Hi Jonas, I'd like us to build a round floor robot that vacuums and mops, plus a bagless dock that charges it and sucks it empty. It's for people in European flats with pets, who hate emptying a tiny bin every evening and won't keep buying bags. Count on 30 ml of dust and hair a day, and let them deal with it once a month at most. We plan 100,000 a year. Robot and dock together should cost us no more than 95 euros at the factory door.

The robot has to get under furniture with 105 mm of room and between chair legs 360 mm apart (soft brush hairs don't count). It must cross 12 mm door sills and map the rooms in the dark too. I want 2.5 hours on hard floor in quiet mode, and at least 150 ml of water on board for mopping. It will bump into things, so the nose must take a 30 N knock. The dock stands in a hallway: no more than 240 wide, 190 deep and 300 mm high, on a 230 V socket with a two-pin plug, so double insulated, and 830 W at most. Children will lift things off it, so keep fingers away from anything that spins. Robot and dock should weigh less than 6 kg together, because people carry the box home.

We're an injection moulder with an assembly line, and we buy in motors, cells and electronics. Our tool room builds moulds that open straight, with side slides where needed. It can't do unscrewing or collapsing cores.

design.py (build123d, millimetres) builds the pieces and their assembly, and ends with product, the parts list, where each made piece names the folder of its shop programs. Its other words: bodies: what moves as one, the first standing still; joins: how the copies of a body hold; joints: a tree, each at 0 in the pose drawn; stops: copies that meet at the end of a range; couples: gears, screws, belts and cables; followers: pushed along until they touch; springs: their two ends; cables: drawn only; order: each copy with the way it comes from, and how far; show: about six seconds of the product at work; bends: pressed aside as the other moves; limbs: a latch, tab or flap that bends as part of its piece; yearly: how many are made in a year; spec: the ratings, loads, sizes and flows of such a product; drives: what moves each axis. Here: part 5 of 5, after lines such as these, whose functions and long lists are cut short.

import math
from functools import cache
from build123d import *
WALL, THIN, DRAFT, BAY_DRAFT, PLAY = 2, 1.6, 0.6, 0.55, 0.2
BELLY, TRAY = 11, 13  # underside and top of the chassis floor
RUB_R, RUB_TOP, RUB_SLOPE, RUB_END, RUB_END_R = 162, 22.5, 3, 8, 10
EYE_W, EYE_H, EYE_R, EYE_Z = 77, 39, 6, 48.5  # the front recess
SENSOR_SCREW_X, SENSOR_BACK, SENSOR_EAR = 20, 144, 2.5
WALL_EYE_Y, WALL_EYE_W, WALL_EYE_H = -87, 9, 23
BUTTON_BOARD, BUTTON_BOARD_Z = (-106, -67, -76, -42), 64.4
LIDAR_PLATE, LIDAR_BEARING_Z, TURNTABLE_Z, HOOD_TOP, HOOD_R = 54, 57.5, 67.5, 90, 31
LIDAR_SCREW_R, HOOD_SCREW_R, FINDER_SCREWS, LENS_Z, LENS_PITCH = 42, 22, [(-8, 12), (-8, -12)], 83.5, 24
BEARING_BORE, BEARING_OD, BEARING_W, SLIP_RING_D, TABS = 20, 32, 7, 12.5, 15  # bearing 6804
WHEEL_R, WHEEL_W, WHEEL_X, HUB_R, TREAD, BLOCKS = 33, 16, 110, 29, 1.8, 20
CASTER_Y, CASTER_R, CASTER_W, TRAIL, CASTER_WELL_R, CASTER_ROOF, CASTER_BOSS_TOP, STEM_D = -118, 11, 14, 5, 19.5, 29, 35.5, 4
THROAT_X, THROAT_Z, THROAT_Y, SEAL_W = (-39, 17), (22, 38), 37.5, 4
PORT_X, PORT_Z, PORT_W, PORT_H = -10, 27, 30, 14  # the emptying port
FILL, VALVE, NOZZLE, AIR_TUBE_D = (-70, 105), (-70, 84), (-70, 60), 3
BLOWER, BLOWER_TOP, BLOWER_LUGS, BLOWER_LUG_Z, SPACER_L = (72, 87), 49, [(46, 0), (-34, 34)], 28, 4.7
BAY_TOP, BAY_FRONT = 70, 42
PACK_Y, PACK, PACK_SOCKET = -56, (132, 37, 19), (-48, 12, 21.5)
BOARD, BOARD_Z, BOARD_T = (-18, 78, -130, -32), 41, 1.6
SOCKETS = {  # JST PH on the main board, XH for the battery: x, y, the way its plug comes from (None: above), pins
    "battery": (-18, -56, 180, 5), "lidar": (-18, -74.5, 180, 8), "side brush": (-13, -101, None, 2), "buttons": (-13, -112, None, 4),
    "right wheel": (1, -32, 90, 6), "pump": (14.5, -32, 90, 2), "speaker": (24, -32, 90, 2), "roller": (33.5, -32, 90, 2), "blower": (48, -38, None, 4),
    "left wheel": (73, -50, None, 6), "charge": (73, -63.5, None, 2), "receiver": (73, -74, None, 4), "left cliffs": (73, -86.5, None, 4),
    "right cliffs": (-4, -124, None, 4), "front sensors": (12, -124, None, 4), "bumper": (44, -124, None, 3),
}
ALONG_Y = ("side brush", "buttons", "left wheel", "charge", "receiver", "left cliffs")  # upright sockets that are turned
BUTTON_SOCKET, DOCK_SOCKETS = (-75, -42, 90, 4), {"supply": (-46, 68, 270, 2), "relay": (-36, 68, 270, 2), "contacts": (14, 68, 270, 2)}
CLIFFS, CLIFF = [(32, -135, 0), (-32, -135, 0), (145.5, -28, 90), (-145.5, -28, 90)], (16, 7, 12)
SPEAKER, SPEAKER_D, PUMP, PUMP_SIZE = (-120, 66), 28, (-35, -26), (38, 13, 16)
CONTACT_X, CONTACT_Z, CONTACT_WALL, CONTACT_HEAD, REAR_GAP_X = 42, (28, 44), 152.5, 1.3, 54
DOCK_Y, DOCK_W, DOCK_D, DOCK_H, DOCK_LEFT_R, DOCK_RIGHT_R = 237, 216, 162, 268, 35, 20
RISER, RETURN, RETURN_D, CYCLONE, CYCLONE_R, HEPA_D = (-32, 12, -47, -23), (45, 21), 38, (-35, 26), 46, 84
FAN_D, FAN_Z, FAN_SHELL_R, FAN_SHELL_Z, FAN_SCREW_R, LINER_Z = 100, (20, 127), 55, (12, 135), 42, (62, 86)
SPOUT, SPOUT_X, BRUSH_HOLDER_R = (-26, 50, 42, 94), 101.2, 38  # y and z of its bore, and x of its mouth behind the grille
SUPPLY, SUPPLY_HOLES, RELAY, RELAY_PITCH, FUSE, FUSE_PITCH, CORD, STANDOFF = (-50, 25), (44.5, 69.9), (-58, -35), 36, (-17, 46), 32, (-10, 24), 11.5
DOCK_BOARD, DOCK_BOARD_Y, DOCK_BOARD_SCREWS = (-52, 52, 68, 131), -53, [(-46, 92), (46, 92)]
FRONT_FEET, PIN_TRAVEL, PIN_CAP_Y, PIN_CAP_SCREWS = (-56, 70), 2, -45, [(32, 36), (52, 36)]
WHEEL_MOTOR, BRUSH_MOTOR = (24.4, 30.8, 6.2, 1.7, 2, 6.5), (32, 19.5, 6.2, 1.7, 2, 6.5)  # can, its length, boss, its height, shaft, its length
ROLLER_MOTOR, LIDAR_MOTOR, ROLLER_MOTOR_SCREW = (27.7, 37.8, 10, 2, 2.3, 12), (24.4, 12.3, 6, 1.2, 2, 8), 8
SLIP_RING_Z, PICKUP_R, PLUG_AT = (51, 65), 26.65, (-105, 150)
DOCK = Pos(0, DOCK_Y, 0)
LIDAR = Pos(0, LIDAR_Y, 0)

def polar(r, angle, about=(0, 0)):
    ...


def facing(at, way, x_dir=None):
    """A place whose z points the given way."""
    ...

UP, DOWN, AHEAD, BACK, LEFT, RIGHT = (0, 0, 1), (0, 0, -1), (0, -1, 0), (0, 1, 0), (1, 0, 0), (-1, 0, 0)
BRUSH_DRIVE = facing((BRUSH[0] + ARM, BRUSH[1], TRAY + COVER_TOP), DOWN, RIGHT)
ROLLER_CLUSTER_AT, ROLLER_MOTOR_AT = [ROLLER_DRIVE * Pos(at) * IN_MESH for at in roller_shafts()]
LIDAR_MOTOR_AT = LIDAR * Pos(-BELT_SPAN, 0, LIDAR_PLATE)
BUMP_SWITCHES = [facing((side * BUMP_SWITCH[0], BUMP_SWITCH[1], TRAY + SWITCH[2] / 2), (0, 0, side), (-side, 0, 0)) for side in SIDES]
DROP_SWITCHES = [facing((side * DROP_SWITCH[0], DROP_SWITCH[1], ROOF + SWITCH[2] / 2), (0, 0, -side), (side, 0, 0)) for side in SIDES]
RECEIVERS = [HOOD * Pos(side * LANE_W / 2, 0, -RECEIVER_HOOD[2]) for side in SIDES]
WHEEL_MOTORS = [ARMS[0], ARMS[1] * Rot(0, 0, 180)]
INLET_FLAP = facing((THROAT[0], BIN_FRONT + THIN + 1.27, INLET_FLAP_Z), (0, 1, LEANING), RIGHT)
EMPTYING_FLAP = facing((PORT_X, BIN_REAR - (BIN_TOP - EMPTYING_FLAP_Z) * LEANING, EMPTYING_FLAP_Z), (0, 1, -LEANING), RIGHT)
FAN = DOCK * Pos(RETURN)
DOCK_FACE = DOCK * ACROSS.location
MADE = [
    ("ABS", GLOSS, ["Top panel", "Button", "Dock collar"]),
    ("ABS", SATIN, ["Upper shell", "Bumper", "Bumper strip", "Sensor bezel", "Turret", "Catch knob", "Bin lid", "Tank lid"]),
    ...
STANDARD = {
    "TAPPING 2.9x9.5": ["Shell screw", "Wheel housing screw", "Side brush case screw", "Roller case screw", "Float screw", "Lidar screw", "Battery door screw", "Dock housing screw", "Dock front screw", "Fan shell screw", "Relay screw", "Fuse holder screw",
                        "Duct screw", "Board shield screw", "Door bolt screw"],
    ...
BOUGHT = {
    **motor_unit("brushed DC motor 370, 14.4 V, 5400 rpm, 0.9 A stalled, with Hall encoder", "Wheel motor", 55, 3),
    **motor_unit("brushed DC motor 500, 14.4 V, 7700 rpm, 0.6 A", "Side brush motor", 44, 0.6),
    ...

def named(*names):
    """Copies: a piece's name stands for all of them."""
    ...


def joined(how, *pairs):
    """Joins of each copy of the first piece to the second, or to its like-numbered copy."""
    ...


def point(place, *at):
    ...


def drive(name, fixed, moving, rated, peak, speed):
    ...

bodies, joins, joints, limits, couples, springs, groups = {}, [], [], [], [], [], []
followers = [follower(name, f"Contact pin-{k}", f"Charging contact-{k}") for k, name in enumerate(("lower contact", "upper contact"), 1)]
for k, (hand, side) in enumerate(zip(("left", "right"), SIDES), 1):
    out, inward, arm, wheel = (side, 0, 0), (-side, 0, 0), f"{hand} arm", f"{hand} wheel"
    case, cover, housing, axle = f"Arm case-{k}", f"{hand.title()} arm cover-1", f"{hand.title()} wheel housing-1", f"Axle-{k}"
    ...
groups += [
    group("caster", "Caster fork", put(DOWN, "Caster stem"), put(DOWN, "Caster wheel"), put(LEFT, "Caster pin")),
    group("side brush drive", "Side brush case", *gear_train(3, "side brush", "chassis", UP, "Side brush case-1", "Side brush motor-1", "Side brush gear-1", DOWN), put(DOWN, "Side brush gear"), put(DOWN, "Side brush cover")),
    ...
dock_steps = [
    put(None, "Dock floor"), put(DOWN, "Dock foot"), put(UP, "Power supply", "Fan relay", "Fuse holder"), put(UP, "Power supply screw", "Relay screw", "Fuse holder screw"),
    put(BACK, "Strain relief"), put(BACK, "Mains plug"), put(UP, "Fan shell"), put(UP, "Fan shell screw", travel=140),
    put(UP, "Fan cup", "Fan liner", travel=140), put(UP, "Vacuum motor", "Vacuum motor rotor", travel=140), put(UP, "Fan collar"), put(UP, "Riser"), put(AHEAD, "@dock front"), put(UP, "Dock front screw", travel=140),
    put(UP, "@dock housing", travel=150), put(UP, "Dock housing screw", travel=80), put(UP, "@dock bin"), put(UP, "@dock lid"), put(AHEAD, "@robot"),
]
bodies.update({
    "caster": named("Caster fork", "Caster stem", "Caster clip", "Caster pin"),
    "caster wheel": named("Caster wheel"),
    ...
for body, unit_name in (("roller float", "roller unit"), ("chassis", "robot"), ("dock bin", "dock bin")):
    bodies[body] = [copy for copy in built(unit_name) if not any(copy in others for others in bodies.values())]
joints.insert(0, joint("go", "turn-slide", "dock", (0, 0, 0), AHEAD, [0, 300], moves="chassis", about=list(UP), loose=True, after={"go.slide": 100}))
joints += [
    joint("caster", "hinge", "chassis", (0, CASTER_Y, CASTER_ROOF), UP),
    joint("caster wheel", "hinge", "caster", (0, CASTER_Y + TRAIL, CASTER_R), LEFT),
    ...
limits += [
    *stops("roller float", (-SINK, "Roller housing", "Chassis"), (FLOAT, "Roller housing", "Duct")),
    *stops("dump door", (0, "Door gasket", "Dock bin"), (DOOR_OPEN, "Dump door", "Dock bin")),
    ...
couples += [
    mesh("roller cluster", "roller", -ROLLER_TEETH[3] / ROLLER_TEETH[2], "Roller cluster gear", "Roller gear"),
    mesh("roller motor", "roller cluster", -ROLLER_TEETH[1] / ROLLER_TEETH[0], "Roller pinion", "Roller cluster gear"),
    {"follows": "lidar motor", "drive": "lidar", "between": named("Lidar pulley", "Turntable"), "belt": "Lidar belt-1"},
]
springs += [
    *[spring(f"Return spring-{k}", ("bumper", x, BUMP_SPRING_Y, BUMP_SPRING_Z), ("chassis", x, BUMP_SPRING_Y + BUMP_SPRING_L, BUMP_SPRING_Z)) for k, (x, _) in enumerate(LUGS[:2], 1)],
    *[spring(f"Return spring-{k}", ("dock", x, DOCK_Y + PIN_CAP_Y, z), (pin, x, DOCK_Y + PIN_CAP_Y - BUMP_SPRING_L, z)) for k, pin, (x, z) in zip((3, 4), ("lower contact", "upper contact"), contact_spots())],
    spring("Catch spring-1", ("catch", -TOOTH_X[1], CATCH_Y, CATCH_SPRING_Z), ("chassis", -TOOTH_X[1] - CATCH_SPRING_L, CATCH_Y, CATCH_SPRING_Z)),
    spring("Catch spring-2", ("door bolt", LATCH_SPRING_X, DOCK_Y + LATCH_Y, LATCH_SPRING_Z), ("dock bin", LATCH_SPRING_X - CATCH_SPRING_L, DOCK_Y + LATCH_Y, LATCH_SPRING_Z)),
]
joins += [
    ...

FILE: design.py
    # trim, windows and foam come with adhesive tape on them
    *joined("glue", ("Turret disc", "Turret"), ("Turret ring", "Upper shell"), ("Sensor bezel", "Bumper"), ("Sensor window", "Sensor bezel"), ("Speaker", "Chassis"), ("Inlet seal", "Chassis"),
            ("Blower seal", "Blower"), ("Exhaust filter", "Blower"), ("Duct seal", "Duct"), ("Bin lid gasket", "Bin lid"), ("Dock foot", "Dock floor"), ("Beacon window", "Dock front"), ("Mouth seal", "Suction mouth"),
            ("Riser seal-1", "Dock housing"), ("Fan seal-1", "Dock housing"), ("Dock exhaust filter", "Dock housing"), ("Badge", "Dock bin"), ("Lid gasket", "Dock lid"),
            ("Door gasket", "Dump door"), ("Riser seal-2", "Dump door"), ("Fan seal-2", "Dump door"), ("Dock filter seal", "Dock HEPA filter")),
    *joined("glue", ("Side brush tuft", "Side brush arms"), ("Roller sleeve", "Roller tube"), ("Bristle row", "Roller sleeve"), ("Scraper", "Roller guard"), ("Slip ring rotor", "Turntable"),
            ("Slip ring", "Lidar base"), ("Bin magnet", "Dump door"), ("Suction mouth", "Dock front"), ("Filter mesh", "Mesh cage")),
    *joined("glue", ("Mop cloth", "Mop plate")),  # it is held by hook tape and peels off for washing
    *joined("overmould", ("Side brush arms", "Side brush hub")),
    # ultrasonic; the ridges that melt into the seams are not drawn
    *joined("weld", ("Side brush cover", "Side brush case"), ("Duct lid", "Duct"), ("Tank lid", "Bin"), ("Dock collar", "Dock bin"), ("Separator", "Dock bin"), ("Cyclone", "Separator")),
    *joined("snap", ("Top panel", "Upper shell"), ("Roller guard", "Roller housing"), ("Bin lid", "Bin"), ("Tank valve", "Bin"), ("Fill plug", "Tank lid"), ("Air nozzle", "Chassis"), ("Blower grommet", "Blower"),
            ("Inlet flap", "Bin"), ("Emptying flap", "Bin"), ("Mop plate", "Chassis"), ("Caster clip", "Caster stem"), ("Strain relief", "Dock floor")),
    *joined("rests", ("Dock filter seal", "Separator"), ("Mesh cage", "Separator")),  # filter and strainer lift out for washing; the lid's ribs hold them down
    *joined("solder", ("Button switch", "Button board")),
]


def terminal(body, at, way, on=Location(), row=(0,), across=None):
    """Terminals side by side, and the way that their wires leave."""
    return body, [on * facing(at, way, across) * Pos(x, 0) for x in row]


def socket(body, on, place, pins, angle=0, pitch=2):
    """These pins of a plug on a board; with none named, its middle."""
    x, y, way, count = place
    row, on = [(pin - (count + 1) / 2) * pitch for pin in pins] or [0], on * Pos(x, y, BOARD_T) * Rot(0, 0, angle if way is None else way)
    return terminal(body, (0, 0, 6), UP, on, row, LEFT) if way is None else terminal(body, (0, 0, 2.4), LEFT, on, row, BACK)


def main(name, *pins):
    return socket("chassis", Pos(0, 0, BOARD_Z), SOCKETS[name], pins, 90 * (name in ALONG_Y), 2.5 if name == "battery" else 2)


def beacon_board(name, *pins):
    return socket("dock", DOCK_FACE * Pos(0, 0, -DOCK_BOARD_Y - BOARD_T), DOCK_SOCKETS[name], pins)


def motor_tab(body, place, sizes, side):
    return terminal(body, (0, side * sizes[0] / 3, -sizes[1] - 2.5), DOWN, place)


def lead(d, colours, start, end, *via):
    """A wire of each colour from one row of terminals to another, bundled by way of points on the first one's body."""
    firsts, lasts = ([place.position for place in row] for _, row in (start, end))
    spots = [sum(firsts, Vector()) / len(firsts), *map(Vector, via), sum(lasts, Vector()) / len(lasts)]
    ways = [Plane(start[1][0]).z_dir, *[((c - b).normalized() + (b - a).normalized()).normalized() for a, b, c in zip(spots, spots[1:], spots[2:])], -Plane(end[1][0]).z_dir]
    across, frames = firsts[0] - firsts[-1] if colours[1:] else Plane(start[1][0]).x_dir, []
    for at, way in zip(spots[1:-1], ways[1:]):
        across -= way * across.dot(way)
        frames.append(Plane(at, across, way))
    spread, on = 0.55 * d / math.sin(math.pi / len(colours)) if colours[1:] else 0, [start[0]] * (len(via) + 1) + [end[0]]
    routes = [[first, *[frame.from_local_coords(polar(spread, 360 * k / len(colours))) for frame in frames], last] for k, (first, last) in enumerate(zip(firsts, lasts))]
    return [{"d": d, "finish": colour, "through": [[body, [round(v, 2) for v in at], [round(v, 3) for v in way]] for body, at, way in zip(on, route, ways)]} for colour, route in zip(colours, routes)]


RED, BLACK, WHITE, BROWN, BLUE = (["red rubber"], ["black rubber"], ["white rubber"], ["brown rubber"], ["blue rubber"])
TWO, THREE, FOUR, SWITCH_PINS = (-1, 1), (-1.6, 0, 1.6), (-3, -1, 1, 3), (-5, 0)  # rows of terminals
SUPPLY_TOP, RELAY_TOP = STANDOFF + 11, STANDOFF + 15


def lidar_loop(z):
    return (-29, -66, z + 2), (-30, -38, z + 3), (-40, -14, z + 4), (-66, -13, z + 2), (-64, -30, z)


# Rails
#   230 V mains, 3.6 A: plug, cord grip, fuse T 6.3 A; then the 24 V supply, and by the solid state relay the dock's vacuum motor.
#   24 V, 1.2 A: dock supply, to the dock board (5 V for its beacons and, only while the bin's magnet is there, the relay) and, while the fan is off, through its switch to the
#     contact pins. On the robot a charger chip takes 0.6 A of it to the pack, and a diode feeds the 5 V converter, so a flat robot wakes on its dock.
#   14.4 V: battery, fused at 5 A on the main board, then the main switch, which the power button closes and the processor holds. Wheel motors from DRV8870
#     bridges that limit each to 0.6 A; roller 0.9 A and side brush 0.6 A from low-side switches, cut off by their shunts when they jam; blower 1.5 A,
#     with its own driver, by supply, ground, PWM and speed pulse.
#   5 V, 2 A: step-down converter. Lidar motor 0.3 A, air pump and speaker from low-side switches; range finder by its own switch, through the slip ring.
#   3.3 V, 0.6 A: regulator. Processor, navigation computer, gyroscope, encoders, and the cliff, wall, obstacle, beacon and pickup sensors.
# Run time: nine tenths of the pack's 46 Wh last 2.5 h on a hard floor in quiet mode, 16.5 W (blower 5, roller 4, wheels 3, side brush 0.8, lidar 1.7, boards 2),
#   and 1 h at full power, 3 A.
# Stopping: either button, a bumper switch or a drop switch is an input of the processor, which turns off the bridges and switches. There are no brakes.
cables = [
    # Mains cord; it is 1.5 m long
    *lead(6, BLACK, terminal("dock", (PLUG_AT[0] + 62, PLUG_AT[1], 19.25), LEFT, DOCK), terminal("dock", (CORD[0], DOCK_D / 2 - 9, CORD[1]), BACK, DOCK), (-19, 376, 26)),
    # Live, to the fuse
    *lead(2, BROWN, terminal("dock", (CORD[0] - 1, DOCK_D / 2 - 9, CORD[1]), AHEAD, DOCK), terminal("dock", (FUSE[0], FUSE[1] + 9, STANDOFF + 13), UP, DOCK)),
    # Neutral, to the supply
    *lead(2, BLUE, terminal("dock", (CORD[0] + 1, DOCK_D / 2 - 9, CORD[1]), AHEAD, DOCK), terminal("dock", (SUPPLY[0] - 4, SUPPLY[1] + 33, SUPPLY_TOP), UP, DOCK)),
    # Fuse to supply
    *lead(2, BROWN, terminal("dock", (FUSE[0] - 2, FUSE[1] - 9, STANDOFF + 13), UP, DOCK), terminal("dock", (SUPPLY[0] + 4, SUPPLY[1] + 33, SUPPLY_TOP), UP, DOCK), (-31, 290, 36)),
    # Fuse to relay
    *lead(2, BROWN, terminal("dock", (FUSE[0] + 2, FUSE[1] - 9, STANDOFF + 13), UP, DOCK), terminal("dock", (RELAY[0] + 9, RELAY[1] + 5, RELAY_TOP), UP, DOCK)),
    # Relay to vacuum motor
    *lead(2, BROWN, terminal("dock", (RELAY[0] + 9, RELAY[1] - 5, RELAY_TOP), UP, DOCK), terminal("dock", (BRUSH_HOLDER_R, 0, FAN_Z[0] + 16), DOWN, FAN),
          (-19, 220, 31), (-6, 219, 12), (20, 226, 7), (66, 250, 6), (80, 257, 6), (83, 258, 10), (83, 258, 16)),
    # Neutral, to the vacuum motor
    *lead(2, BLUE, terminal("dock", (SUPPLY[0] - 1, SUPPLY[1] + 33, SUPPLY_TOP), UP, DOCK), terminal("dock", (-BRUSH_HOLDER_R, 0, FAN_Z[0] + 16), DOWN, FAN),
          (-44, 288, 37), (-24, 264, 30), (-14, 258, 8), (4, 258, 6), (7, 258, 10), (7, 258, 16)),
    # 24 V
    *lead(1.2, RED + BLACK, beacon_board("supply", 1, 2), terminal("dock", (SUPPLY[0], SUPPLY[1] - 33, SUPPLY_TOP), UP, DOCK, TWO)),
    # Relay control
    *lead(1, WHITE + BLUE, beacon_board("relay", 1, 2), terminal("dock", (RELAY[0] - 9, RELAY[1], RELAY_TOP), UP, DOCK, TWO)),
    # Contact pin, plus
    *lead(1.4, RED, beacon_board("contacts", 1), terminal("upper contact", (CONTACT_X, PIN_CAP_Y - PIN_TRAVEL, CONTACT_Z[1]), BACK, DOCK), (20, 186, 57), (40, 200, 52)),
    # Contact pin, minus
    *lead(1.4, BLACK, beacon_board("contacts", 2), terminal("lower contact", (CONTACT_X, PIN_CAP_Y - PIN_TRAVEL, CONTACT_Z[0]), BACK, DOCK), (19, 186, 55), (28, 200, 40), (39, 202, 30)),
    # Battery, on two pins for each pole, and its thermistor; with slack to lower the pack out of its bay and unplug it
    *lead(1.4, RED + WHITE + BLACK, main("battery", 1.5, 3, 4.5), terminal("chassis", (PACK_SOCKET[0], PACK_Y + PACK_SOCKET[1], TRAY + PACK_SOCKET[2]), UP, row=THREE, across=RIGHT),
          (-53, -76, 49), (-68, -52, 53)),
    # Left wheel motor and encoder, five cores in a sheath
    *lead(2.4, WHITE, main("left wheel", 4.5), terminal("left arm", (0, 10, -WHEEL_MOTOR[1] - 4), BACK, WHEEL_MOTORS[0]), (108, -29, 68), (114, -50, 67), (87, -53, 53)),
    # Right wheel motor and encoder, the same
    *lead(2.4, WHITE, main("right wheel", 2.5), terminal("right arm", (0, 10, -WHEEL_MOTOR[1] - 4), BACK, WHEEL_MOTORS[1]), (-46, -26, 52)),
    # Drop switches
    *lead(0.8, WHITE + BLACK, main("left wheel", 1, 3), terminal("chassis", (0, -2.5, -0.25), DOWN, DROP_SWITCHES[0], SWITCH_PINS[::-1], RIGHT), (113, -39, 66)),
    *lead(0.8, WHITE + BLACK, main("right wheel", 6, 4), terminal("chassis", (0, -2.5, 0.25), UP, DROP_SWITCHES[1], SWITCH_PINS, LEFT), (-60, -22, 62), (-110, -38, 66)),
    # Roller motor
    *lead(1.4, RED, main("roller", 1), motor_tab("roller float", ROLLER_MOTOR_AT, ROLLER_MOTOR, 1)),
    *lead(1.4, BLACK, main("roller", 2), motor_tab("roller float", ROLLER_MOTOR_AT, ROLLER_MOTOR, -1), (34, -22, 41)),
    # Side brush motor
    *lead(1.2, RED, main("side brush", 1), terminal("chassis", (-1, BRUSH_MOTOR[0] / 3, -BRUSH_MOTOR[1] - 1.8), RIGHT, BRUSH_DRIVE), (-18, -103, 56), (-27, -101, 54)),
    *lead(1.2, BLACK, main("side brush", 2), terminal("chassis", (-1, -BRUSH_MOTOR[0] / 3, -BRUSH_MOTOR[1] - 1.8), RIGHT, BRUSH_DRIVE), (-24, -104, 55)),
    # Lidar motor; like the lidar's other leads it has a loop, so that it is plugged in with the upper shell held clear
    *lead(1, RED, main("lidar", 1), terminal("chassis", (1, LIDAR_MOTOR[0] / 3, -LIDAR_MOTOR[1] - 1.8), LEFT, LIDAR_MOTOR_AT), *lidar_loop(39), (-40, -44, 38)),
    *lead(1, BLACK, main("lidar", 2), terminal("chassis", (1, -LIDAR_MOTOR[0] / 3, -LIDAR_MOTOR[1] - 1.8), LEFT, LIDAR_MOTOR_AT), *lidar_loop(40.5), (-38, -44, 40), (-38, -62, 39)),
    # Range finder, to the slip ring
    *lead(0.7, RED + BLACK + WHITE, main("lidar", 3, 4, 5), terminal("chassis", (-SLIP_RING_D / 2, 0, SLIP_RING_Z[0] + 1), RIGHT, LIDAR, THREE, AHEAD), *lidar_loop(43), (-34, -42, 51), (-20, -57, 52)),
    # And on from it
    *lead(0.7, RED + BLACK + WHITE, terminal("lidar", (0, 0, TURNTABLE_Z + WALL), UP, LIDAR, THREE, BACK), terminal("lidar", (-3.5, 9, LENS_Z), LEFT, LIDAR, THREE, DOWN), (3, -53, 80)),
    # Lidar pickup, three cores in a sheath, as each sensor has
    *lead(1.2, WHITE, main("lidar", 7), terminal("chassis", (PICKUP_R, 2, LIDAR_PLATE + WALL + 0.7), BACK, LIDAR), *lidar_loop(46), (-10, -18, 52), (22, -17, 57), (39, -28, 57.5), (36, -52, 57.5)),
    # Blower
    *lead(1, RED + BLACK + BLUE + WHITE, main("blower", 1, 2, 3, 4), terminal("chassis", (BLOWER[0], BLOWER[1] - 18, TRAY + 3.4), AHEAD, row=FOUR, across=LEFT),
          (87, 30, 48), (86, 38, 19), (77, 55, 16)),
    # Charging contacts
    *lead(1.4, RED, main("charge", 1), terminal("chassis", (CONTACT_X, CONTACT_WALL - 7, CONTACT_Z[1]), AHEAD), (93, 6, 62), (86, 33, 49), (61, 60, 47)),
    *lead(1.4, BLACK, main("charge", 2), terminal("chassis", (CONTACT_X, CONTACT_WALL - 7, CONTACT_Z[0]), AHEAD), (79, -29, 64), (87, 38, 47), (54, 77, 44), (42, 112, 43)),
    # Beacon receivers
    *lead(1.6, WHITE, main("receiver", 1.5), terminal("chassis", (0, 0, 0), DOWN, RECEIVERS[0]), (87, 1, 61), (90, 31, 47), (55, 70, 45), (41, 110, 52)),
    *lead(1.6, WHITE, main("receiver", 3.5), terminal("chassis", (0, 0, 0), DOWN, RECEIVERS[1]), (84, 1, 63), (88, 29, 48), (52, 67, 46), (36, 108, 52)),
    # Air pump
    *lead(0.8, RED + BLACK, main("pump", 1, 2), terminal("chassis", (PUMP[0] + PUMP_SIZE[0] / 2, PUMP[1], TRAY + 10), LEFT, row=TWO)),
    # Its air tube
    *lead(AIR_TUBE_D, ["clear"], terminal("chassis", (PUMP[0] - PUMP_SIZE[0] / 2 - 5, PUMP[1], TRAY + PUMP_SIZE[2] - 5), RIGHT), terminal("chassis", (NOZZLE[0], BAY_FRONT - 5.05, NOZZLE[1]), AHEAD),
          (-78, -6, 54)),
    # Speaker
    *lead(0.8, RED + BLACK, main("speaker", 1, 2), terminal("chassis", (*SPEAKER, TRAY + 5), UP, row=TWO, across=RIGHT), (-60, 6, 52)),
    # Button board
    *lead(0.7, RED + WHITE + BLUE + BLACK, main("buttons", 1, 2, 3, 4), socket("chassis", Pos(0, 0, BUTTON_BOARD_Z), BUTTON_SOCKET, (1, 2, 3, 4)), (-38, -89, 61), (-61, -31, 68)),
    # Obstacle sensor, with a loop to plug it in before the bumper closes the front
    *lead(1.6, WHITE, main("front sensors", 2.5), terminal("bumper", (0, -SENSOR_BACK - SENSOR_EAR, EYE_Z + 7), UP), (20, -122, 60), (62, -112, 60), (68, -124, 60), (40, -135, 64), (8, -143, 64)),
    # Wall sensor
    *lead(1.6, WHITE, main("front sensors", 4), terminal("bumper", (-124, WALL_EYE_Y, EYE_Z + 3), LEFT), (-10, -128, 62), (-70, -120, 60), (-76, -92, 56), (-104, -83, 51)),
    # Cliff sensors
    *lead(1.6, WHITE, main("left cliffs", 1.5), terminal("chassis", (*CLIFFS[0][:2], TRAY + CLIFF[2]), UP), (50, -129, 45)),
    *lead(1.6, WHITE, main("right cliffs", 3.5), terminal("chassis", (*CLIFFS[1][:2], TRAY + CLIFF[2]), UP), (-14, -128, 57)),
    *lead(1.6, WHITE, main("left cliffs", 3.5), terminal("chassis", (*CLIFFS[2][:2], TRAY + CLIFF[2]), UP), (138, -60, 57)),
    *lead(1.6, WHITE, main("right cliffs", 1.5), terminal("chassis", (*CLIFFS[3][:2], TRAY + CLIFF[2]), UP), (-88, -88, 55), (-140, -57, 56)),
    # Bumper switches
    *lead(0.8, WHITE + BLACK, main("bumper", 3, 2), terminal("chassis", (0, -2.5, 0.25), UP, BUMP_SWITCHES[0], SWITCH_PINS, LEFT), (54, -131, 56), (59, -132, 39)),
    *lead(0.8, WHITE + BLACK, main("bumper", 1, 2), terminal("chassis", (0, -2.5, -0.25), DOWN, BUMP_SWITCHES[1], SWITCH_PINS[::-1], RIGHT)),
]

TRACK_TURN = 2 * WHEEL_X / (2 * WHEEL_R)  # degrees of each wheel for a degree of turning on the spot


def at_work(seconds, elapsed, ahead, turn):
    rolled = math.degrees(ahead / WHEEL_R)
    moves = {"go.slide": ahead, "go.turn": turn, "left wheel": rolled - turn * TRACK_TURN, "right wheel": rolled + turn * TRACK_TURN, "caster wheel": math.degrees(ahead / CASTER_R),
             "side brush": 360 * elapsed, "roller": 720 * elapsed, "lidar": 540 * elapsed, "blower": 1080 * elapsed}
    return {"move": {name: round(value, 1) for name, value in moves.items()}, "seconds": seconds}


product = {
    "name": "Self-emptying robot vacuum and mop with dock",
    "yearly": 100000,
    "pieces": {
        **{name: {"folder": name.lower().replace(" ", "_"), "material": material, "finish": finish} for material, finish, names in MADE for name in names},
        **{name: {"bought": size} for size, names in STANDARD.items() for name in names},
        **BOUGHT,
    },
    "bodies": {"dock": named("Dock floor"), **bodies},
    "joins": joins,
    "joints": joints,
    "stops": limits,
    "couples": couples,
    "followers": followers,
    "springs": springs,
    "bends": [named("Roller seal", "Roller housing"), named("Roller seal", "Roller guard")],
    "limbs": [
        {"name": "inlet flap", "of": "Inlet flap-1", "box": [[-30, -20, -1], [30, -1, 2]], "at": point(INLET_FLAP, 0, -1, 1), "axis": list(LEFT), "range": [0, 60]},
        {"name": "emptying flap", "of": "Emptying flap-1", "box": [[-PORT_W, -PORT_H - 4, -1], [PORT_W, -1, 2]], "at": point(EMPTYING_FLAP, 0, -1, 1), "axis": list(LEFT), "range": [0, 70]},
    ],
    "drives": [
        drive("left wheel", "Wheel motor-1", "Wheel motor rotor-1", 0.22, 0.5, 520),
        drive("right wheel", "Wheel motor-2", "Wheel motor rotor-2", 0.22, 0.5, 520),
        drive("side brush", "Side brush motor", "Side brush motor rotor", 0.05, 0.3, 860),
        drive("roller", "Roller motor", "Roller motor rotor", 0.06, 0.28, 7360),
        drive("lidar", "Lidar motor", "Lidar motor rotor", 0.0025, 0.01, 1980),
        drive("blower", "Blower", "Blower impeller", 0.008, 0.016, 108000),
        drive("dock fan", "Vacuum motor", "Vacuum motor rotor", 0.15, 0.4, 180000),
    ],
    "cables": cables,
    "order": groups + dock_steps,
    "show": [
        {"move": {"dock fan": 1440, "emptying flap": 60}, "seconds": 0.8},
        {"move": {"emptying flap": 0, "inlet flap": 50}, "seconds": 0.3},
        at_work(1.5, 1.5, 240, 0), at_work(1.2, 2.7, 240, 60), at_work(1.6, 4.3, 240, -40), at_work(0.8, 5.1, 240, 0), at_work(1.3, 6, 0, 0),
    ],
    "spec": {
        "grams": 5200,
        "volts": 230, "watts": 830, "run_hours": 2.5,
        "loads": [{"on": "Bumper-1", "newtons": 30, "way": list(BACK), "at": [0, -RUB_R, RUB_TOP - 4]}],
        "flows": [
            {"of": "air", "bar": 0.03, "in": [PORT_X, THROAT_Y - 2, sum(THROAT_Z) / 2], "out": [PORT_X, 100, PORT_Z], "open": {"inlet flap": 60}, "bore": 8},
            {"of": "air", "bar": 0.2, "in": [PORT_X, 100, PORT_Z], "out": [CYCLONE[0], DOCK_Y + CYCLONE[1], 180], "open": {"emptying flap": 70}, "bore": 8},
        ],
    },
}
